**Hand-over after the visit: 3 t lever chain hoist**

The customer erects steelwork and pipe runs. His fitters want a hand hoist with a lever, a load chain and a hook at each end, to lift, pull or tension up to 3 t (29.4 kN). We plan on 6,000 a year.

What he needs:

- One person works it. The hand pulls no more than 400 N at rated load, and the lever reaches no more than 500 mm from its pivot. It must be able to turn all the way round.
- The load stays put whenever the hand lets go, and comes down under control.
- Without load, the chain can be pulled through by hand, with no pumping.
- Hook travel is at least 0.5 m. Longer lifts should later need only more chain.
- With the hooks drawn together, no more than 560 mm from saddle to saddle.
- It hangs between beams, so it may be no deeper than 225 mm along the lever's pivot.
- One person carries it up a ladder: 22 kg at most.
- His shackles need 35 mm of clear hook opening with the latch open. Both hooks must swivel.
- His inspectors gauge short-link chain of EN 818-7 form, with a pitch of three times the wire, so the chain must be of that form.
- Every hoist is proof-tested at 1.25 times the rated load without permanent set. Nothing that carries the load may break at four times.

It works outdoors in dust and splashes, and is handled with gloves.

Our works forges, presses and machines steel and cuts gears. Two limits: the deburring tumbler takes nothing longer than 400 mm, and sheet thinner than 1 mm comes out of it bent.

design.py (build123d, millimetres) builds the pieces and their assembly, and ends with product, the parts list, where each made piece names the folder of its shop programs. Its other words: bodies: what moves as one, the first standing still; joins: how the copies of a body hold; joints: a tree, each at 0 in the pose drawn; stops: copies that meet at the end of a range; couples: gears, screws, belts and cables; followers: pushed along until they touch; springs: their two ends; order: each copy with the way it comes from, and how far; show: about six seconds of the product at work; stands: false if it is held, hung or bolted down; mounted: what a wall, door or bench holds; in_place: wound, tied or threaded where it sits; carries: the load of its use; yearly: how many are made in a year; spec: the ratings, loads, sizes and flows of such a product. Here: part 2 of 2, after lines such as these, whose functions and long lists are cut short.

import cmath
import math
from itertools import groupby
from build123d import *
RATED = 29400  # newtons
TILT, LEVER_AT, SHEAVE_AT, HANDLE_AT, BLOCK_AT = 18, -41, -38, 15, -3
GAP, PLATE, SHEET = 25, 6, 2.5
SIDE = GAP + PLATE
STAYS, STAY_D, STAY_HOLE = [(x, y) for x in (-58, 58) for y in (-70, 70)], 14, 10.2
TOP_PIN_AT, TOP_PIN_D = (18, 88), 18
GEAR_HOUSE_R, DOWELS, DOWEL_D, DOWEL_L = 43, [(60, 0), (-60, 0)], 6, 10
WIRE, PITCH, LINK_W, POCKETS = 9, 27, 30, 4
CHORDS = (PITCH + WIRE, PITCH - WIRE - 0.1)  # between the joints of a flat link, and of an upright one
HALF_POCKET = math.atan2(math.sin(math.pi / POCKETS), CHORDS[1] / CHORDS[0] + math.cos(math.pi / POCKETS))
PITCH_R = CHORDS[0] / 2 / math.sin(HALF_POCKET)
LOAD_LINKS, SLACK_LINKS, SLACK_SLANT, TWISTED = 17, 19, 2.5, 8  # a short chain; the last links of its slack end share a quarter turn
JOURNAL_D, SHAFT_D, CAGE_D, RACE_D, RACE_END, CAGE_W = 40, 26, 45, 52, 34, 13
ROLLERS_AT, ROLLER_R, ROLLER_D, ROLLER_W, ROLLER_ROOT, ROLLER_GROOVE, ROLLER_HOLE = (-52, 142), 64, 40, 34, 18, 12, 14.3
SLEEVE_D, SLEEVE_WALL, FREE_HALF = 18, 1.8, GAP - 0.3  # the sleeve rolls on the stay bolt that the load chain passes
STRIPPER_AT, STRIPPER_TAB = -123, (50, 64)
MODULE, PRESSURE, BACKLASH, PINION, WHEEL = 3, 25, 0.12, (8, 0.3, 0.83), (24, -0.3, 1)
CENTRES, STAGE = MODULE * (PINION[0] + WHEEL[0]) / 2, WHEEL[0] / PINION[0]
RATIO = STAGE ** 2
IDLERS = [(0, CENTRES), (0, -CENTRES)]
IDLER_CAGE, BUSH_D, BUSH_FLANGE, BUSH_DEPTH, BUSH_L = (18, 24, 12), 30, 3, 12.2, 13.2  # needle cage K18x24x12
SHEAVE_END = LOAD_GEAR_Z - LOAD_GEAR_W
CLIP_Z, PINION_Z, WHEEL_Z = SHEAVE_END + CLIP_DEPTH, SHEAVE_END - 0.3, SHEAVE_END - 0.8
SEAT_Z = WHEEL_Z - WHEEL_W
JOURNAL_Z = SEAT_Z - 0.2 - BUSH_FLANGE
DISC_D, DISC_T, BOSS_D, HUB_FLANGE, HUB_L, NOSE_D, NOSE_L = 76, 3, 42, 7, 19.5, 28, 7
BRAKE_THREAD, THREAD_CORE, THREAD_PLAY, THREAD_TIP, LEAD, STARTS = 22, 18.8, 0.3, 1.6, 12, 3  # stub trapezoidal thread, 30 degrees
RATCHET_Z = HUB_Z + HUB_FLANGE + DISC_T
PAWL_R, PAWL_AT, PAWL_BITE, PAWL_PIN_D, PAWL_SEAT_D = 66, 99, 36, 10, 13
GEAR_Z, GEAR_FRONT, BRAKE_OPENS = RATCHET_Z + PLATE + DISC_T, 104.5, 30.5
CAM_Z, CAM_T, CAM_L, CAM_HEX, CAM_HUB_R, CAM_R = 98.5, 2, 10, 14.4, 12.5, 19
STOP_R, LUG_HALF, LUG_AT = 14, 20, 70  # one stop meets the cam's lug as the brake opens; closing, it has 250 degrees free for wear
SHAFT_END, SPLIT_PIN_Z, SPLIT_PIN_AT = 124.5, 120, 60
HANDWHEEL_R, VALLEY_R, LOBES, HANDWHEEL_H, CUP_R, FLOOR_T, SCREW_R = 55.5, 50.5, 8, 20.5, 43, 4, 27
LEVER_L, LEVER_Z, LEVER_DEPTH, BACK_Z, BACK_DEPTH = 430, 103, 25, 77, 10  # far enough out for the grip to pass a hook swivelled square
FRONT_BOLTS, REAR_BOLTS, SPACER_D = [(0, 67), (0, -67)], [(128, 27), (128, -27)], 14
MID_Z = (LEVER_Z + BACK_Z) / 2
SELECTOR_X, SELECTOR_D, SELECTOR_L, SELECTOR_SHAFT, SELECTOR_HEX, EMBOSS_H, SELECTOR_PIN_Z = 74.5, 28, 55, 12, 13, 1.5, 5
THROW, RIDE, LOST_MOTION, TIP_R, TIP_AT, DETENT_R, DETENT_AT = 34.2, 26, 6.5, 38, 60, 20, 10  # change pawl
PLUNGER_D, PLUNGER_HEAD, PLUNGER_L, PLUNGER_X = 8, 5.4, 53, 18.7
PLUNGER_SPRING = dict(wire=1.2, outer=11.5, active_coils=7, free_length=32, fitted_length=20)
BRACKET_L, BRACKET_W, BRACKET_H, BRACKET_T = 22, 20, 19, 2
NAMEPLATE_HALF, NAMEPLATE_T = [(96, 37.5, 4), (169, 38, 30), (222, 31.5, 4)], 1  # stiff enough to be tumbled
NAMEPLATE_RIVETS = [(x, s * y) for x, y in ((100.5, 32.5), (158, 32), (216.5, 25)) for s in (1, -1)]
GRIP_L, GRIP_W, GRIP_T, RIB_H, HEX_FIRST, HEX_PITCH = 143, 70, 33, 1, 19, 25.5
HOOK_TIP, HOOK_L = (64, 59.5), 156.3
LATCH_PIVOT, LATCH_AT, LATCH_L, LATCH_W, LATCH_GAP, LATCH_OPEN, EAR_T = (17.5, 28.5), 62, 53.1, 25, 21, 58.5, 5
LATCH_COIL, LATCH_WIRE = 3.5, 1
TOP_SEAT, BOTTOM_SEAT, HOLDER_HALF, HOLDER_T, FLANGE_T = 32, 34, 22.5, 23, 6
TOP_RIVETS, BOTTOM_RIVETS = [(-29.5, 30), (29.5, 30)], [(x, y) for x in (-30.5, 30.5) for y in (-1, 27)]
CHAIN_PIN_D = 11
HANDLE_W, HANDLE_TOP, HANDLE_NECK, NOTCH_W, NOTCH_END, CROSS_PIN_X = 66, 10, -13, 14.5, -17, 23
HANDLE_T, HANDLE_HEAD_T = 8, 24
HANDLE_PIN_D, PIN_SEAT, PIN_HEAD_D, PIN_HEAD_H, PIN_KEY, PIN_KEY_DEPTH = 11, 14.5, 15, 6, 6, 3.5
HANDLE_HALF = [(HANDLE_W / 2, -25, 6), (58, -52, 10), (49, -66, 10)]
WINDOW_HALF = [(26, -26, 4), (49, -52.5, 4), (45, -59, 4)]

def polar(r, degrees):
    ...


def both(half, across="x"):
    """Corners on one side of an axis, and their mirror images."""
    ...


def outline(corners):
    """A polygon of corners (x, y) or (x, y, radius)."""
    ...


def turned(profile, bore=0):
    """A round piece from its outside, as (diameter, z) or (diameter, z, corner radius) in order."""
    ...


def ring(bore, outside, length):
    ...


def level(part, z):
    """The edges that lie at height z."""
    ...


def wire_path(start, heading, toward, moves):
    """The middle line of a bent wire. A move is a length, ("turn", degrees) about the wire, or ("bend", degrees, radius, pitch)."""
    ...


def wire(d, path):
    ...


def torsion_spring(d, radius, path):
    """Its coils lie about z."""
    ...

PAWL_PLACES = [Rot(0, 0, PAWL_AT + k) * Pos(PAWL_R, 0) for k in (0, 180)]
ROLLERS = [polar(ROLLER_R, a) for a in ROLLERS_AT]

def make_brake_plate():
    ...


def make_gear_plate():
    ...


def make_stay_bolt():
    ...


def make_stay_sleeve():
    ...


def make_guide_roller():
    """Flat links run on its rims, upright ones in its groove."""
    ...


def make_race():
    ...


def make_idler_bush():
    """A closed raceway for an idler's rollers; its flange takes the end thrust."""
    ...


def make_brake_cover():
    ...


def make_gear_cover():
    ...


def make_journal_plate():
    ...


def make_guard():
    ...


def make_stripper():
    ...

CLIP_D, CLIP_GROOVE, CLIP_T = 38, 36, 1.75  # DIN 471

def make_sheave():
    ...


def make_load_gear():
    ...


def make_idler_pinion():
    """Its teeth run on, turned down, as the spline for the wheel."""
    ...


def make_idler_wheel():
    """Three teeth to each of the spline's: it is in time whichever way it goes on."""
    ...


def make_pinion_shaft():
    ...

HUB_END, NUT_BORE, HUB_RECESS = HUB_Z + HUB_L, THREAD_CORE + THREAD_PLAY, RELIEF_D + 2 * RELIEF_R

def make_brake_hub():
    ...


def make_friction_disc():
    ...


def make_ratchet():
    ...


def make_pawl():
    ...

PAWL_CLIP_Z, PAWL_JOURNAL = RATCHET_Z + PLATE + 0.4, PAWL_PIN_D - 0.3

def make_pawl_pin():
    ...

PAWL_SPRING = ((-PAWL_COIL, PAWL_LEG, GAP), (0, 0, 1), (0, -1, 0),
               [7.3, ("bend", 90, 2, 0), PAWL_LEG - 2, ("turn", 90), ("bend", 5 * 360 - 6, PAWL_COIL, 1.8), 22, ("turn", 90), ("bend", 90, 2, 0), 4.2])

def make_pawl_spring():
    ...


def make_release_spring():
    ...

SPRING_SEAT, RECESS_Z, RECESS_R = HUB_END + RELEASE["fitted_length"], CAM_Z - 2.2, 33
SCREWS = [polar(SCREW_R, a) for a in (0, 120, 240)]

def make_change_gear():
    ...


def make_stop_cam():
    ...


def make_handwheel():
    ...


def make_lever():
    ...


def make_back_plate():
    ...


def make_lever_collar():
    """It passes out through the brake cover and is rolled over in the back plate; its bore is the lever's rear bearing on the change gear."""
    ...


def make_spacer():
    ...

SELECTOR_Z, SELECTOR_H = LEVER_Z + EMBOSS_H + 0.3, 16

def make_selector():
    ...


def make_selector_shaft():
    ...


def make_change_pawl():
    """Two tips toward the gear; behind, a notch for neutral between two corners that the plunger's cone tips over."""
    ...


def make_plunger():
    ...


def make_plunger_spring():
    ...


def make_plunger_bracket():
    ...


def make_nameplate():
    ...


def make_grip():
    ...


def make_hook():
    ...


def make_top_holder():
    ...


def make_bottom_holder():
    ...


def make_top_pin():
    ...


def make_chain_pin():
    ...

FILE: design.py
def latch_casting():
    """A channel along x from its pivot, open toward the hook's throat."""
    with BuildPart() as p:
        extrude(outline([(-6.5, -7.5, 3), (22, -4.2, 40), (LATCH_L - 2.4, -2.5, 1), (LATCH_L, 2, 1), (24, 2, 40), (-6.5, 7.5, 6)]), LATCH_W / 2, both=True)
        extrude(outline([(-8, -4.5), (2, -4.5), (24, -1.2), (LATCH_L - 12, 3), (-8, 9)]), LATCH_GAP / 2, both=True, mode=Mode.SUBTRACT)
        Box(16, 20, EAR_T + 1.6, mode=Mode.SUBTRACT)
    return p.part


def make_latch():
    with BuildPart() as p:
        add(latch_casting())
        Hole(2.1)
    return p.part


LATCH_WIND, LATCH_RISE, LEG_AT, LEG_L = 6 * 360 + 147, 1.05, 5.5, 16  # two coils; the loop between them bears on the hook's ear
LATCH_SPRING = (Vector(LEG_L, -LATCH_COIL, -3.1 - LATCH_RISE * LATCH_WIND / 360).rotate(Axis.Z, LEG_AT), polar(-1, LEG_AT), polar(1, LEG_AT + 90),
                [LEG_L, ("bend", LATCH_WIND, LATCH_COIL, -LATCH_RISE), 13.6, ("turn", -90), ("bend", 90, 1.5, 0), 3.2, ("bend", 90, 1.5, 0), 13.6,
                 ("turn", 90), ("bend", LATCH_WIND, LATCH_COIL, LATCH_RISE), LEG_L])


def make_latch_spring():
    return torsion_spring(LATCH_WIRE, LATCH_COIL, LATCH_SPRING)


def handle_casting():
    with BuildPart() as p:
        with BuildSketch():
            add(outline(both([(HANDLE_W / 2, 0), *HANDLE_HALF], "y")))
            add(outline(both(WINDOW_HALF, "y")), mode=Mode.SUBTRACT)
            notch = outline(both([(NOTCH_W / 2, 20), (NOTCH_W / 2, NOTCH_END, 6)], "y"))
            add(notch, mode=Mode.SUBTRACT)
        extrude(amount=HANDLE_T / 2, both=True)
        fillet(p.edges().filter_by(Plane.XY), 1.5)
        with BuildSketch(Plane.YZ):
            add(outline(both([(HANDLE_TOP, HANDLE_HEAD_T / 2, 5), (-5, HANDLE_HEAD_T / 2, 10), (HANDLE_NECK, HANDLE_T / 2 - 1)])))
        extrude(amount=HANDLE_W / 2, both=True)
        extrude(notch, HANDLE_HEAD_T, both=True, mode=Mode.SUBTRACT)
    return p.part


def make_pull_handle():
    with BuildPart() as p:
        add(handle_casting())
        with Locations(Plane.YZ.offset(HANDLE_W / 2)):
            CounterBoreHole(HANDLE_PIN_D / 2, PIN_HEAD_D / 2 + 0.25, HANDLE_W / 2 - PIN_SEAT, HANDLE_W / 2 + PIN_SEAT)
            Hole(5)  # M10
        with Locations((CROSS_PIN_X, 0)):
            Hole(2)
    return p.part


HANDLE_PIN = [(8.4, 1 - HANDLE_W / 2), (10, 2 - HANDLE_W / 2), (10, -PIN_SEAT - 1.5), (9, -PIN_SEAT - 1.5), (9, -PIN_SEAT), (HANDLE_PIN_D - 0.2, 1 - PIN_SEAT),
              (HANDLE_PIN_D - 0.2, PIN_SEAT), (PIN_HEAD_D, PIN_SEAT), (PIN_HEAD_D, PIN_SEAT + PIN_HEAD_H - 0.5), (PIN_HEAD_D - 1, PIN_SEAT + PIN_HEAD_H)]  # M10


def make_handle_pin():
    """It carries the last link and ties the head's halves together; the cross pin behind it keeps it from backing out."""
    with BuildPart() as p:
        add(turned(HANDLE_PIN))
        with BuildSketch(Plane.XY.offset(PIN_SEAT + PIN_HEAD_H)):
            RegularPolygon(PIN_KEY / 2, 6, major_radius=False)
        extrude(amount=-PIN_KEY_DEPTH, mode=Mode.SUBTRACT)
    return p.part


# ---- Bought parts

def make_link():
    with BuildSketch() as s:
        SlotOverall(PITCH + WIRE, LINK_W - WIRE)
    return wire(WIRE, s.face().outer_wire())


def make_dowel():
    return turned([(DOWEL_D - 1.2, 0), (DOWEL_D, 0.6), (DOWEL_D, DOWEL_L - 0.6), (DOWEL_D - 1.2, DOWEL_L)])


def hexagon(flats, height):
    with BuildPart() as p:
        add(turned([(flats, 0), (1.16 * flats, 0.06 * flats), (1.16 * flats, height - 0.06 * flats), (flats, height)]))
        with BuildSketch():
            RegularPolygon(flats / 2, 6, major_radius=False)
        extrude(amount=height, mode=Mode.INTERSECT)
    return p.part


def lock_nut(d, flats, hex_h, height):
    with BuildPart() as p:
        add(hexagon(flats, hex_h))
        add(turned([(0.94 * flats, hex_h), (0.94 * flats, height - 0.1 * d), (0.8 * flats, height)]))
        Hole(d / 2)
    return p.part


def hex_bolt(d, length, flats, head):
    with BuildPart() as p:
        add(hexagon(flats, head))
        add(turned([(0.85 * d, -length), (d, 0.6 - length), (d, 0)]))
    return p.part


def pan_screw(d, length, head_d, head):
    with BuildPart() as p:
        add(turned([(0.8 * d, -length), (d, 0.1 * d - length), (d, 0), (head_d, 0), (head_d, head)]))
        fillet(level(p, head), 0.55 * head)
        with BuildSketch(Plane.XY.offset(head)):
            Rectangle(d, d / 5)
            Rectangle(d / 5, d)
        extrude(amount=-head / 2, mode=Mode.SUBTRACT)
    return p.part


def rivet(d, grip):
    with BuildPart() as p:
        with BuildSketch(Plane.XZ):
            with BuildLine():
                shank = Polyline((0.875 * d, 0), (d / 2, 0), (d / 2, -grip), (0.875 * d, -grip))
                heads = [TangentArc((0, z), shank @ end, tangent=(1, 0)) for z, end in ((0.6 * d, 0), (-grip - 0.6 * d, 1))]
                Line(heads[0] @ 0, heads[1] @ 0)
            make_face()
        revolve(axis=Axis.Z)
    return p.part


def clip(bore, outside, thickness, gap):
    with BuildPart() as p:
        add(ring(bore, outside, thickness))
        with Locations((outside / 2, 0)):
            Box(outside, gap, 4 * thickness, mode=Mode.SUBTRACT)
    return p.part


def make_castle_nut():
    with BuildPart() as p:
        add(hexagon(21, 11))
        Hole(7)
        with Locations((0, 0, 11)), PolarLocations(0, 3, 30, 180):
            Box(30, 3.5, 8, mode=Mode.SUBTRACT)
    return p.part


def make_split_pin():
    eye = [("bend", 55, 2, 0), ("turn", 180), ("bend", 290, 2.8, 0), ("turn", 180), ("bend", 55, 2, 0)]
    return wire(1.45, wire_path((14, -0.75, 0), (-1, 0, 0), (0, -1, 0), [24, *eye, 19.9, ("bend", 105, 2.5, 0), 8]))


# ---- The chain's run, in the plane of the sheave, with points as complex numbers

def spot(r, degrees):
    return cmath.rect(r, math.radians(degrees))


def heading(v):
    return math.degrees(cmath.phase(v))


def track():
    """Up from the hook, past the stay sleeve, over the sheave, off the guide roller and down to the pull handle."""
    stay, clear = complex(*STAYS[0]) * spot(1, TILT), (SLEEVE_D + LINK_W) / 2 + 1.2
    roller, swing = spot(ROLLER_R, ROLLERS_AT[0] + TILT), ROLLER_R - PITCH_R
    meet = heading(stay) - math.degrees(math.acos((PITCH_R - clear) / abs(stay))) + 360
    arc = lambda centre, r, a, b: [centre + spot(r, a + (b - a) * k / 200) for k in range(201)]
    off = arc(roller, swing, heading(roller) + 180, 180 + SLACK_SLANT)
    return [stay - clear - 1000j, *arc(stay, clear, 180, meet), *arc(0, PITCH_R, meet, heading(roller)), *off[1:], off[-1] + spot(1000, SLACK_SLANT - 90)]


TRACK = track()


def joints(turn):
    """Where the links bear on each other, from the hook to the handle, once the sheave has lifted by turn degrees."""
    strands = []
    for way, count in ((-1, LOAD_LINKS), (1, SLACK_LINKS)):
        points, run = [spot(PITCH_R, SHEAVE_AT + 135 - turn - way * math.degrees(HALF_POCKET))], TRACK[::way]
        i = min(range(len(run)), key=lambda k: abs(run[k] - points[0]))
        for k in range(count):
            chord = CHORDS[1 - k % 2]
            while abs(run[i] - points[-1]) < chord:
                i += 1
            along = (run[i] - run[i - 1]) / abs(run[i] - run[i - 1])
            off = (points[-1] - run[i]) / along
            points.append(run[i] + along * (off.real + math.sqrt(chord ** 2 - off.imag ** 2)))
        strands.append(points)
    load, slack = strands
    return load[::-1] + slack


JOINTS = joints(0)
LINKS = [((a + b) / 2, heading(b - a)) for a, b in zip(JOINTS, JOINTS[1:])]
ROLLS = [90 * (k % 2 + max(0, k + 1 + TWISTED - len(LINKS)) / TWISTED) for k in range(len(LINKS))]
CHAIN_PIN_AT = JOINTS[0] + 1j * (CHAIN_PIN_D - WIRE) / 2
HANDLE_PIN_AT = JOINTS[-1] - spot((HANDLE_PIN_D - WIRE) / 2 + 0.5, LINKS[-1][1])
SHAFT_HEIGHT = HOOK_L + BOTTOM_SEAT - CHAIN_PIN_AT.imag

# ---- Places

FACE = Pos(0, 0, SHAFT_HEIGHT) * Plane.XZ.location
BODY, LEVER, FLIP = FACE * Rot(0, 0, TILT), FACE * Rot(0, 0, LEVER_AT), Rot(0, 180, 0)
TOP = BODY * Pos(TOP_PIN_AT) * Rot(0, 0, -TILT)
BOTTOM = FACE * Pos(CHAIN_PIN_AT.real, CHAIN_PIN_AT.imag) * Rot(0, 0, 180 + BLOCK_AT)
HOOKS = [TOP * Pos(0, TOP_SEAT), BOTTOM * Pos(0, BOTTOM_SEAT)]
LATCHES = [hook * Pos(LATCH_PIVOT) * Rot(0, 0, LATCH_AT) for hook in HOOKS]
HANDLE = FACE * Pos(HANDLE_PIN_AT.real, HANDLE_PIN_AT.imag) * Rot(0, 0, HANDLE_AT)
IDLER_PLACES = [BODY * Pos(at) * Rot(0, 0, 180 / PINION[0] - STAGE * (SHEAVE_AT - TILT)) for at in IDLERS]
BUSH_PLACES = [place * end for end in (Pos(0, 0, -SIDE - BUSH_FLANGE), Pos(0, 0, JOURNAL_Z + BUSH_FLANGE) * FLIP) for place in IDLER_PLACES]
SELECTOR = LEVER * Pos(SELECTOR_X, 0)
PLUNGER_PLACE = SELECTOR * Pos(PLUNGER_X, 0, MID_Z) * Rot(0, 90, 0)
BRACKET_X = PLUNGER_X + PLUNGER_HEAD + PLUNGER_SPRING["fitted_length"] + BRACKET_L / 2
BOLT_PLACES = [LEVER * Pos(*at, LEVER_Z) for at in FRONT_BOLTS] + [LEVER * Pos(*at, BACK_Z) * FLIP for at in REAR_BOLTS]
NUT_Z = CAM_Z + CAM_L + 2.5

if __name__ == "__main__":
    hook, latch, latch_spring, link, top_half, bottom_half = make_hook(), make_latch(), make_latch_spring(), make_link(), make_top_holder(), make_bottom_holder()
    stay, race, idler, wheel, disc, spacer = make_stay_bolt(), make_race(), make_idler_pinion(), make_idler_wheel(), make_friction_disc(), make_spacer()
    pawl, pawl_pin, pawl_spring, bush, roller = make_pawl(), make_pawl_pin(), make_pawl_spring(), make_idler_bush(), make_guide_roller()
    nut, bolt, screw, big_rivet, small_rivet = lock_nut(10, 16, 8.4, 11.4), hex_bolt(8, 16, 13, 5.3), pan_screw(6, 12, 12, 4.6), rivet(6, 2 * FLANGE_T), rivet(3, SHEET + NAMEPLATE_T)
    assembly = Compound(children=[
        BODY * Pos(0, 0, GAP) * make_brake_plate(),  # Brake plate-1
        BODY * Pos(0, 0, -SIDE) * make_gear_plate(),  # Gear plate-1
        *[BODY * Pos(at) * stay for at in STAYS],  # Stay bolt
        *[BODY * side * race for side in (Pos(), FLIP)],  # Race
        *[BODY * side * Pos(0, 0, RACE_END - CAGE_W - 0.3) * ring(JOURNAL_D, CAGE_D, CAGE_W) for side in (Pos(), FLIP)],  # Roller cage
        BODY * Pos(*STAYS[0], -FREE_HALF) * make_stay_sleeve(),  # Stay sleeve-1
        *[BODY * Pos(at) * roller for at in ROLLERS],  # Guide roller
        BODY * make_guard(),  # Chain guard-1
        BODY * Rot(0, 0, STRIPPER_AT) * Rot(90, 0, 0) * Pos(0, 0, -PLATE / 2) * make_stripper(),  # Stripper-1
        BODY * Pos(0, 0, SIDE) * make_brake_cover(),  # Brake cover-1
        BODY * FLIP * Pos(0, 0, SIDE) * make_gear_cover(),  # Gear cover-1
        BODY * Pos(0, 0, JOURNAL_Z - PLATE) * make_journal_plate(),  # Journal plate-1
        *[BODY * Pos(*at, -GAP - DOWEL_L) * make_dowel() for at in DOWELS],  # Dowel
        *[BODY * side * Pos(*at, SIDE + SHEET) * nut for side in (Pos(), FLIP) for at in STAYS],  # Lock nut
        *[place * bush for place in BUSH_PLACES],  # Idler bush
        *[place * Pos(0, 0, 0.1) * ring(*IDLER_CAGE) for place in BUSH_PLACES],  # Idler roller cage
        FACE * Rot(0, 0, SHEAVE_AT) * make_sheave(),  # Load sheave-1
        FACE * Rot(0, 0, SHEAVE_AT) * Pos(0, 0, SHEAVE_END) * make_load_gear(),  # Load gear-1
        FACE * Pos(0, 0, CLIP_Z - CLIP_T) * clip(CLIP_GROOVE, 44.4, CLIP_T, 4),  # Circlip-1
        *[place * idler for place in IDLER_PLACES],  # Idler pinion
        *[place * Pos(0, 0, SEAT_Z) * wheel for place in IDLER_PLACES],  # Idler wheel
        FACE * make_pinion_shaft(),  # Pinion shaft-1
        FACE * make_brake_hub(),  # Brake hub-1
        *[FACE * Pos(0, 0, z) * disc for z in (RATCHET_Z - DISC_T, RATCHET_Z + PLATE)],  # Friction disc
        BODY * Rot(0, 0, PAWL_AT - PAWL_BITE) * Pos(0, 0, RATCHET_Z) * make_ratchet(),  # Ratchet disc-1
        *[BODY * place * pawl_pin for place in PAWL_PLACES],  # Pawl pin
        *[BODY * place * Pos(0, 0, RATCHET_Z) * pawl for place in PAWL_PLACES],  # Pawl
        *[BODY * place * pawl_spring for place in PAWL_PLACES],  # Pawl spring
        *[BODY * place * Pos(0, 0, PAWL_CLIP_Z) * Rot(0, 0, 180) * clip(8, 16, 1, 6.5) for place in PAWL_PLACES],  # Pawl clip
        FACE * Pos(0, 0, HUB_END) * make_release_spring(),  # Release spring-1
        FACE * make_change_gear(),  # Change gear-1
        FACE * Rot(0, 0, LUG_AT) * Pos(0, 0, CAM_Z) * make_stop_cam(),  # Stop cam-1
        FACE * Pos(0, 0, GEAR_FRONT) * make_handwheel(),  # Handwheel-1
        *[FACE * Pos(*at, GEAR_FRONT + FLOOR_T) * clip(6.1, 11.8, 1.6, 0.6) for at in SCREWS],  # Handwheel washer
        *[FACE * Pos(*at, GEAR_FRONT + FLOOR_T + 1.6) * screw for at in SCREWS],  # Handwheel screw
        FACE * Pos(0, 0, CAM_Z + CAM_L) * ring(15, 28, 2.5),  # Shaft washer-1
        FACE * Rot(0, 0, SPLIT_PIN_AT - 30) * Pos(0, 0, NUT_Z) * make_castle_nut(),  # Castle nut-1
        FACE * Rot(0, 0, SPLIT_PIN_AT) * Pos(0, 0, SPLIT_PIN_Z) * make_split_pin(),  # Split pin-1
        LEVER * Pos(0, 0, LEVER_Z) * Rot(180, 0, 0) * make_lever(),  # Lever-1
        LEVER * Pos(0, 0, BACK_Z) * make_back_plate(),  # Back plate-1
        LEVER * make_lever_collar(),  # Lever collar-1
        *[LEVER * Pos(*at, BACK_Z + SHEET) * spacer for at in FRONT_BOLTS + REAR_BOLTS],  # Spacer
        *[place * clip(8.1, 14.8, 2, 0.8) for place in BOLT_PLACES],  # Lever washer
        *[place * Pos(0, 0, 2) * bolt for place in BOLT_PLACES],  # Lever bolt
        SELECTOR * Pos(0, 0, SELECTOR_Z) * make_selector(),  # Selector-1
        SELECTOR * make_selector_shaft(),  # Selector shaft-1
        SELECTOR * Pos(0, 13, SELECTOR_Z + SELECTOR_PIN_Z) * Rot(90, 0, 0) * ring(2.4, 4, 26),  # Selector pin-1
        SELECTOR * make_change_pawl(),  # Change pawl-1
        PLUNGER_PLACE * make_plunger(),  # Plunger-1
        PLUNGER_PLACE * Pos(0, 0, PLUNGER_HEAD) * make_plunger_spring(),  # Plunger spring-1
        SELECTOR * Pos(BRACKET_X, 0, LEVER_Z - SHEET) * FLIP * make_plunger_bracket(),  # Plunger bracket-1
        LEVER * Pos(0, 0, LEVER_Z) * make_nameplate(),  # Nameplate-1
        *[LEVER * Pos(*at, LEVER_Z + NAMEPLATE_T) * small_rivet for at in NAMEPLATE_RIVETS],  # Nameplate rivet
        LEVER * Pos(LEVER_L - GRIP_L, 0, LEVER_Z - LEVER_DEPTH / 2) * make_grip(),  # Grip-1
        TOP * make_top_pin(),  # Top pin-1
        *[TOP * side * top_half for side in (Pos(), FLIP)],  # Top holder
        *[BOTTOM * side * bottom_half for side in (Pos(), FLIP)],  # Bottom holder
        *[place * Pos(*at, FLANGE_T) * big_rivet for place, rivets in ((TOP, TOP_RIVETS), (BOTTOM, BOTTOM_RIVETS)) for at in rivets],  # Holder rivet
        BOTTOM * Rot(0, 0, 30) * make_chain_pin(),  # Chain pin-1
        BOTTOM * FLIP * Pos(0, 0, HOLDER_T) * nut,  # Lock nut-9
        *[place * hook for place in HOOKS],  # Hook
        *[place * latch for place in LATCHES],  # Latch
        *[place * latch_spring for place in LATCHES],  # Latch spring
        *[place * Pos(0, 0, LATCH_W / 2) * pan_screw(4, 35, 8, 3.1) for place in LATCHES],  # Latch screw
        *[place * FLIP * Pos(0, 0, LATCH_W / 2 + 0.3) * lock_nut(4, 7, 3.2, 5) for place in LATCHES],  # Latch nut
        *[FACE * Pos(c.real, c.imag) * Rot(0, 0, a) * Rot(roll, 0, 0) * link for (c, a), roll in zip(LINKS, ROLLS)],  # Chain link
        HANDLE * make_pull_handle(),  # Pull handle-1
        HANDLE * Rot(0, 90, 0) * make_handle_pin(),  # Handle pin-1
        HANDLE * Pos(CROSS_PIN_X, 0, -HANDLE_HEAD_T / 2) * ring(2.4, 4, HANDLE_HEAD_T),  # Cross pin-1
    ])


def made(name, material, finish, **more):
    return {name: {"folder": name.lower().replace(" ", "_"), "material": material, "finish": finish, **more}}


def bought(name, what, finish="zinc steel", **more):
    return {name: {"bought": what, "finish": finish, **more}}


YELLOW, BLACK, DARK, ZINC, GILT = "#f2b124 paint", "#141414 paint", "blackened steel", "zinc steel", "brass"  # gilt is yellow-passivated zinc
PLAIN, DRAWING, CASE, ALLOY, BORON = "structural steel S355", "steel DC01", "case-hardening steel 16MnCr5", "alloy steel 42CrMo4", "bolt steel 23MnB4"
PIECES = [
    made("Brake plate", PLAIN, "dark grey paint"), made("Gear plate", PLAIN, "dark grey paint"), made("Stay bolt", BORON, ZINC), made("Race", "bearing steel 100Cr6", "steel"),
    made("Chain guard", PLAIN, ZINC), made("Stripper", PLAIN, ZINC), made("Brake cover", DRAWING, YELLOW), made("Gear cover", DRAWING, YELLOW),
    made("Journal plate", PLAIN, YELLOW), made("Idler bush", "bearing steel 100Cr6", "steel"), made("Guide roller", CASE, DARK), made("Stay sleeve", CASE, DARK),
    made("Load sheave", CASE, "steel"), made("Load gear", CASE, "steel"), made("Idler pinion", CASE, "steel"),
    made("Idler wheel", CASE, "steel"), made("Pinion shaft", CASE, "steel"), made("Brake hub", ALLOY, "steel"),
    made("Friction disc", "bakelite", "#4a3b2c plastic"),  # a friction lining of fibre in phenolic resin
    made("Ratchet disc", CASE, "steel"), made("Pawl pin", CASE, "steel", set=True), made("Pawl", CASE, DARK),
    made("Pawl spring", "spring steel", "steel"), made("Release spring", "spring steel", "steel"), made("Change gear", ALLOY, DARK),
    made("Stop cam", ALLOY, DARK), made("Handwheel", "aluminium A380", BLACK), made("Lever", DRAWING, YELLOW), made("Back plate", DRAWING, YELLOW),
    made("Lever collar", PLAIN, ZINC, set=True), made("Spacer", "cold-heading steel C10C", YELLOW), made("Selector", "cast steel", BLACK), made("Selector shaft", "steel C45", DARK),
    made("Change pawl", ALLOY, DARK), made("Plunger", CASE, DARK), made("Plunger spring", "spring steel", "steel"), made("Plunger bracket", DRAWING, YELLOW),
    made("Nameplate", "stainless steel 304", "#f0f0f0 paint"), made("Grip", "rubber NBR", "black rubber"), made("Top pin", ALLOY, DARK),
    made("Top holder", ALLOY, BLACK), made("Bottom holder", ALLOY, BLACK), made("Chain pin", "maraging steel X3NiCoMoTi18-9-5", DARK), made("Hook", ALLOY, BLACK),
    made("Latch", "cast steel", GILT), made("Latch spring", "spring steel", ZINC), made("Pull handle", ALLOY, GILT),
    made("Handle pin", ALLOY, DARK),
    bought("Chain link", "hoist chain 9 x 27, grade 100", material="steel"), bought("Roller cage", "needle roller cage K40x45x13", "steel", material="steel"),
    bought("Idler roller cage", "needle roller cage K18x24x12", "steel", material="steel"), bought("Dowel", "ISO2338 6x10", "steel"),
    bought("Circlip", "circlip DIN 471 38 x 1.75", DARK, material="spring steel", flexible=True), bought("Pawl clip", "DIN6799 8", DARK), bought("Lock nut", "ISO7040 M10"),
    bought("Handwheel screw", "ISO7045 M6x12", GILT), bought("Handwheel washer", "spring lock washer DIN 127 B 6", GILT, material="spring steel"),
    bought("Shaft washer", "ISO7089 M14", DARK),
    bought("Castle nut", "castle nut DIN 937 M14 x 1.5", DARK, material="steel", threads=[{"male": False, "d": 14, "pitch": 1.5, "from": [0, 0, 0], "to": [0, 0, 7]}]),
    bought("Split pin", "split pin ISO 1234 3.2 x 32", DARK, material="steel"), bought("Lever washer", "spring lock washer DIN 127 B 8", material="spring steel"), bought("Lever bolt", "ISO4017 M8x16"),
    bought("Selector pin", "spring pin ISO 8752 4 x 26", DARK, material="spring steel"), bought("Cross pin", "spring pin ISO 8752 4 x 24", DARK, material="spring steel"),
    bought("Nameplate rivet", "RIVET 3x3.5", "aluminium"), bought("Holder rivet", "RIVET 6x12", BLACK, material="steel"), bought("Latch screw", "ISO7045 M4x35"),
    bought("Latch nut", "ISO10511 M4")]


def copies(name, *numbers):
    return [f"{name}-{n}" for n in numbers]


def ones(*names):
    return [f"{name}-1" for name in names]


def point(place, *at):
    return list((place * Pos(*at)).position)


def way(place, *along):
    return list((place * Pos(*along)).position - place.position)


def hinge(name, on, place, axis=(0, 0, -1), moves=None, **more):
    """Clockwise, seen from the handwheel, counts positive."""
    return {"name": name, "type": "hinge", "on": on, "moves": moves or name, "at": list(place.position), "axis": way(place, *axis), **more}


def put(names, side, travel, **more):
    return {"put": names, "from": side, "travel": travel, **more}


def link_hinge(k):
    nearer = k + (1 if k < LOAD_LINKS else -1)
    joint = JOINTS[max(k, nearer)]
    bends = {LOAD_LINKS - 1: [-1, 45], LOAD_LINKS + 1: [-45, 1]}.get(k, [-80, 80])  # links also twist and swing sideways
    return hinge(f"link {k + 1}", "sheave" if nearer == LOAD_LINKS else f"link {nearer + 1}", FACE * Pos(joint.real, joint.imag), slack=True,
                 **(dict(range=bends, limp=True) if k < len(LINKS) - TWISTED else {}))


HANGING = sorted(range(len(LINKS)), key=lambda k: abs(k - LOAD_LINKS))[1:]


def run(start, end, seconds, steps, **along):
    for drive in (start + (end - start) * (n + 1) / steps for n in range(steps)):
        now = joints(drive / RATIO)
        swung = [(was - heading(b - a) + 180) % 360 - 180 for (_, was), a, b in zip(LINKS, now, now[1:])]
        bends = {f"link {k + 1}": swung[k] - swung[k + (1 if k < LOAD_LINKS else -1)] for k in HANGING}
        bends[f"link {LOAD_LINKS + 10}"] -= 1.2
        yield {"move": {"drive": drive, **{name: first + ratio * (drive - start) for name, (first, ratio) in along.items()}, **bends}, "seconds": seconds / steps, "steady": True}


def show(slack=630, stroke=90):
    yield from run(0, slack, 1.6, 18)
    yield {"move": {"bottom latch": LATCH_OPEN}, "seconds": 0.3}
    yield {"move": {"bottom latch": 0, "selector": RIDE}, "seconds": 0.3}
    for drive in (slack, slack + stroke):
        yield {"move": {"lever": -stroke}, "seconds": 0.45}
        yield {"move": {"selector": THROW}, "seconds": 0.08}
        yield {"move": {"lever": LOST_MOTION - stroke}, "seconds": 0.06}
        yield from run(drive, drive + stroke, 0.7, 3, lever=(LOST_MOTION - stroke, 1))
        yield {"move": {"lever": 0}, "seconds": 0.06}
        yield {"move": {"selector": RIDE}, "seconds": 0.08}
    yield {"move": {"selector": -THROW}, "seconds": 0.3}
    yield {"move": {"lever": -LOST_MOTION}, "seconds": 0.06}
    yield from run(slack + 2 * stroke, slack + stroke, 0.8, 3, lever=(-LOST_MOTION, 1), slip=(0, -1))


def hook_steps(n, holder, rivets):
    return [{"put": [f"Hook-{n}"]}, put([f"Latch spring-{n}"], way(HOOKS[n - 1], *polar(1, 45)), 15), put([f"Latch-{n}"], way(HOOKS[n - 1], *polar(1, -60)), 60),
            put([f"Latch screw-{n}"], FRONT, 35), put([f"Latch nut-{n}"], BACK, 15), put([f"{holder}-1"], FRONT, 30), put([f"{holder}-2"], BACK, 30),
            put(copies("Holder rivet", *rivets), FRONT, 25)]


FRONT, BACK, UP, FOUR = [0, -1, 0], [0, 1, 0], [0, 0, 1], (1, 2, 3, 4)
END_LINK = f"link {len(LINKS)}"
product = {
    "name": "Lever chain hoist, 3 t", "yearly": 6000, "stands": False, "mounted": ["Hook-1"],
    "pieces": {name: words for piece in PIECES for name, words in piece.items()},
    "bodies": {
        "frame": ["Brake plate-1"],
        "shaft": ones("Pinion shaft", "Brake hub", "Release spring", "Stop cam", "Shaft washer", "Castle nut", "Split pin")
        + copies("Friction disc", 1, 2),  # the discs float on the hub while the brake is open
        "ratchet": ones("Ratchet disc"), "change gear": ones("Change gear", "Handwheel") + copies("Handwheel washer", 1, 2, 3) + copies("Handwheel screw", 1, 2, 3),
        "lever": ones("Lever", "Back plate", "Lever collar", "Plunger bracket", "Plunger spring", "Nameplate", "Grip") + copies("Nameplate rivet", *FOUR, 5, 6)
        + [c for name in ("Spacer", "Lever washer", "Lever bolt") for c in copies(name, *FOUR)],
        "selector": ones("Selector", "Selector shaft", "Selector pin", "Change pawl"), "plunger": ones("Plunger"),
        "sheave": ones("Load sheave", "Load gear", "Circlip") + copies("Chain link", LOAD_LINKS + 1),  # that link only lies in the top pocket, and the others take its place
        **{f"idler {n}": [f"Idler pinion-{n}", f"Idler wheel-{n}"] for n in (1, 2)}, **{f"pawl {n}": [f"Pawl-{n}"] for n in (1, 2)},
        **{f"roller {n}": [f"Guide roller-{n}"] for n in (1, 2)}, "sleeve": ones("Stay sleeve"),
        "top holder": copies("Top holder", 1, 2) + copies("Holder rivet", 1, 2),
        "bottom holder": copies("Bottom holder", 1, 2) + copies("Holder rivet", 3, 4, 5, 6) + ["Chain pin-1", "Lock nut-9"],
        **{f"{end} hook": [f"{name}-{n}" for name in ("Hook", "Latch screw", "Latch nut", "Latch spring")] for n, end in ((1, "top"), (2, "bottom"))},
        # The latch nuts lock themselves and are left 0.3 loose, so the screws can turn in the hooks
        "top latch": ["Latch-1"], "bottom latch": ["Latch-2"], "pull handle": ones("Pull handle", "Handle pin", "Cross pin"),
        **{f"link {k + 1}": [f"Chain link-{k + 1}"] for k in HANGING}},
    "joins": [["Race-1", "Brake plate-1", "press"], ["Race-2", "Gear plate-1", "press"], ["Journal plate-1", "Gear cover-1", "weld"],  # in a jig, on projections
              *[[f"{name}-{n}", seat, how] for n in (1, 2) for name, seat, how in (
                  ("Pawl pin", "Brake plate-1", "stake"), ("Idler bush", "Gear plate-1", "press"), ("Dowel", "Gear plate-1", "press"))],
              *[[f"Idler bush-{n}", "Journal plate-1", "press"] for n in (3, 4)], *[[f"Stay bolt-{n}", "Gear plate-1", "press"] for n in FOUR],
              *[[f"Spacer-{n}", "Back plate-1" if n < 3 else "Lever-1", "weld"] for n in FOUR], ["Plunger bracket-1", "Lever-1", "weld"],
              ["Circlip-1", "Load sheave-1", "snap"], ["Grip-1", "Lever-1", "press"], ["Grip-1", "Lever-1", "snap"], ["Lever collar-1", "Back plate-1", "stake"],
              ["Split pin-1", "Pinion shaft-1", "linked"],  # it passes through the shaft, and a leg is bent round the nut
              ["Selector pin-1", "Selector shaft-1", "press"], ["Cross pin-1", "Pull handle-1", "press"]],  # slotted pins, 4.4 across when free

    "joints": [
        # The pawls hold the shaft through the brake, against the load only; it turns until the hook or the pull handle meets the body
        hinge("drive", "frame", FACE, moves="shaft", holds_by=["Pawl-1", "Ratchet disc-1"]),
        hinge("slip", "shaft", FACE * Pos(0, 0, RATCHET_Z), moves="ratchet", holds_by=["Friction disc-2", "Ratchet disc-1"]),
        hinge("brake", "shaft", FACE * Pos(0, 0, MID_Z), moves="change gear", type="screw", pitch=LEAD, range=[-BRAKE_OPENS, 0], holds_by=["Change gear-1", "Friction disc-2"]),
        hinge("lever", "frame", FACE * Pos(0, 0, BACK_Z), holds_by="hand", posed=True),
        hinge("selector", "lever", SELECTOR * Pos(0, 0, MID_Z), range=[-THROW, THROW], holds_by=["Plunger-1", "Change pawl-1"]),
        hinge("plunger", "lever", PLUNGER_PLACE, (0, 0, 1), type="slide", range=[-3.5, 1.5]),
        hinge("sheave", "frame", FACE), hinge("sleeve", "frame", BODY * Pos(STAYS[0])), *[hinge(f"roller {n}", "frame", BODY * Pos(at)) for n, at in enumerate(ROLLERS, 1)],
        *[hinge(f"idler {n}", "frame", place * Pos(0, 0, WHEEL_Z)) for n, place in enumerate(IDLER_PLACES, 1)],
        *[hinge(f"pawl {n}", "frame", BODY * place * Pos(0, 0, RATCHET_Z), range=[-9, 0]) for n, place in enumerate(PAWL_PLACES, 1)],
        hinge("top holder", "frame", TOP, range=[-75, 28], holds_by="load"), hinge("top hook", "top holder", HOOKS[0], (0, 1, 0)),
        *map(link_hinge, HANGING),
        hinge("bottom holder", "link 1", BOTTOM, slack=True), hinge("bottom hook", "bottom holder", HOOKS[1], (0, 1, 0)),
        hinge("pull handle", END_LINK, HANDLE, (1, 0, 0), slack=True),
        *[hinge(f"{end} latch", f"{end} hook", place, (0, 0, 1), range=[0, LATCH_OPEN]) for end, place in zip(("top", "bottom"), LATCHES)]],
    "stops": [{"joint": "brake", "at": 0, "between": ["Change gear-1", "Friction disc-2"]}, {"joint": "brake", "at": -BRAKE_OPENS, "between": ["Change gear-1", "Stop cam-1"]},
              *[{"joint": "selector", "at": at, "between": ["Change pawl-1", "Change gear-1"]} for at in (-THROW, THROW)],
              *[{"joint": f"{end} latch", "at": at, "between": [f"Latch-{n}", f"Hook-{n}"]} for n, end in ((1, "top"), (2, "bottom")) for at in (0, LATCH_OPEN)]],
    "couples": [*[{"follows": f"idler {n}", "drive": "drive", "ratio": -1 / STAGE, "between": [f"Idler wheel-{n}", "Pinion shaft-1"]} for n in (1, 2)],
                {"follows": "sheave", "drive": "idler 1", "ratio": -1 / STAGE, "between": ["Load gear-1", "Idler pinion-1"]}],
    "followers": [*[{"joint": f"pawl {n}", "between": [f"Pawl-{n}", "Ratchet disc-1"], "toward": 1} for n in (1, 2)],
                  {"joint": "plunger", "between": ["Plunger-1", "Change pawl-1"], "toward": -1}],
    "springs": [{"copy": "Release spring-1", "from": ["shaft", point(FACE, 0, 0, HUB_END)], "to": ["change gear", point(FACE, 0, 0, SPRING_SEAT)]},
                {"copy": "Plunger spring-1", "from": ["lever", point(PLUNGER_PLACE, 0, 0, BRACKET_X - BRACKET_L / 2 - PLUNGER_X)], "to": ["plunger", point(PLUNGER_PLACE, 0, 0, PLUNGER_HEAD)]},
                *[{"copy": f"Pawl spring-{n}", "from": ["frame", point(BODY * place, *PAWL_SPRING[0])], "to": [f"pawl {n}", point(BODY * place, *wire_path(*PAWL_SPRING) @ 1)]}
                  for n, place in enumerate(PAWL_PLACES, 1)],
                *[{"copy": f"Latch spring-{n}", "from": [f"{end} hook", point(place, *wire_path(*LATCH_SPRING) @ 0.5)], "to": [f"{end} latch", point(place, *LATCH_SPRING[0])]}
                  for n, end, place in zip((1, 2), ("top", "bottom"), LATCHES)]],
    "order": [
        {"put": ["Gear plate-1"]}, put(copies("Idler bush", 1, 2) + copies("Dowel", 1, 2), BACK, 20), put(["Race-2", *copies("Stay bolt", *FOUR)], FRONT, 30),
        put(["Roller cage-2", "Stay sleeve-1"], FRONT, 80), put(copies("Idler roller cage", 1, 2), BACK, 20),  # all rollers, gears and journals are greased as they go in
        {"group": "sheave", "steps": [{"put": ["Load sheave-1"]}, put(["Stripper-1"], way(BODY, *polar(1, STRIPPER_AT)), 30)]}, put(["@sheave"], FRONT, 120),
        {"group": "guides", "steps": [{"put": ["Chain guard-1"]}, *[put([f"Guide roller-{n}"], way(BODY, *polar(1, at)), 40) for n, at in enumerate(ROLLERS_AT, 1)]]},
        put(["@guides"], FRONT, 70),
        {"group": "brake plate", "steps": [{"put": ["Brake plate-1"]}, put(["Race-1"], BACK, 35), put(["Roller cage-1", *copies("Pawl pin", 1, 2)], FRONT, 20)]},
        put(["@brake plate"], FRONT, 30),
        # The chain comes welded, and is threaded as one
        *[{"put": [f"Chain link-{k + 1}"], "in_place": "threaded"} for k in [LOAD_LINKS, *HANGING]],
        {"group": "top hook", "steps": hook_steps(1, "Top holder", (1, 2))}, put(["@top hook"], UP, 60), put(["Top pin-1"], FRONT, 70),
        put(["Load gear-1"], BACK, 40), put(["Circlip-1"], BACK, 10), put(["Pinion shaft-1"], BACK, 196),
        put(copies("Idler pinion", 1, 2), BACK, 65), put(copies("Idler wheel", 1, 2), BACK, 25),
        {"group": "gear cover", "steps": [{"put": ["Gear cover-1"]}, put(["Journal plate-1"], FRONT, 65), *[put(copies(name, 3, 4), FRONT, 70) for name in ("Idler bush", "Idler roller cage")]]},
        put(["@gear cover"], BACK, 65), put(copies("Lock nut", 5, 6, 7, 8), BACK, 20),
        put(["Brake hub-1"], FRONT, 91, lead=LEAD, at=point(FACE, 0, 0, 0)), *[put([c], FRONT, 91) for c in ("Friction disc-1", "Ratchet disc-1", "Friction disc-2", "Release spring-1")],
        put(copies("Pawl spring", 1, 2), FRONT, 35), put(copies("Pawl", 1, 2), FRONT, 15),
        *[put([f"Pawl clip-{n}"], way(BODY * place, 1, 0, 0), 15) for n, place in enumerate(PAWL_PLACES, 1)],
        {"group": "brake cover", "steps": [{"put": ["Back plate-1"]}, put(copies("Spacer", 1, 2), FRONT, 15), put(["Brake cover-1"], BACK, 20), put(["Lever collar-1"], BACK, 56)]},
        put(["@brake cover"], FRONT, 96), put(copies("Lock nut", 1, 2, 4), FRONT, 20), {"put": ["Lock nut-3"], "path": [way(BODY, 0, 0, 15), way(BODY, 60, 0, 0)]},
        put(["Change gear-1"], FRONT, 71, lead=LEAD, at=point(FACE, 0, 0, 0)),
        {"group": "lever", "steps": [
            {"put": ["Lever-1"]}, put(["Plunger bracket-1", *copies("Spacer", 3, 4)], BACK, 30), put(["Nameplate-1"], FRONT, 10),
            put(copies("Nameplate rivet", *FOUR, 5, 6), FRONT, 10), put(["Plunger spring-1"], BACK, 25), put(["Plunger-1"], way(LEVER, -1, 0, 0), PLUNGER_L),
            put(["Change pawl-1"], BACK, 30), put(["Selector shaft-1"], BACK, 45), put(["Selector-1"], FRONT, 15), put(["Selector pin-1"], way(LEVER, 0, 1, 0), 30),
            put(["Grip-1"], way(LEVER, 1, 0, 0), GRIP_L)]},
        put(["@lever"], FRONT, 50), put(copies("Lever washer", 1, 2), FRONT, 10), put(copies("Lever bolt", 1, 2), FRONT, 20),
        put(copies("Lever washer", 3, 4), BACK, 10), put(copies("Lever bolt", 3, 4), BACK, 20),
        *[put([c], FRONT, 30) for c in ones("Stop cam", "Shaft washer", "Castle nut")], {"put": ["Split pin-1"], "in_place": "opened"},
        put(["Handwheel-1"], FRONT, 25), put(copies("Handwheel washer", 1, 2, 3), FRONT, 20), put(copies("Handwheel screw", 1, 2, 3), FRONT, 30),
        {"group": "bottom hook", "steps": hook_steps(2, "Bottom holder", (3, 4, 5, 6))}, put(["@bottom hook"], way(BOTTOM, 0, 1, 0), 45),
        put(["Chain pin-1"], FRONT, 65), put(["Lock nut-9"], BACK, 20),
        {"put": ["Pull handle-1"], "path": [way(HANDLE, 0, -30, 0)]}, put(["Handle pin-1"], way(HANDLE, 1, 0, 0), 70), put(["Cross pin-1"], FRONT, 30)],
    "show": list(show()),
    "carries": [{"on": ["Hook-2"], "newtons": RATED}],
    "spec": {"size": [None, 217, None], "grams": 20500, "loads": [{"joint": "lever", "newtons": 400}],  # mass with this short chain; the hand's force at the proof load
             "mates": [[hook, "hook seat 58, opening 40"] for hook in copies("Hook", 1, 2)],
             "work": [{"drive": "drive", "by": "arm", "out": "sheave", "travel": 360 / RATIO, "newtons": RATED * POCKETS * PITCH / math.pi}]},
}
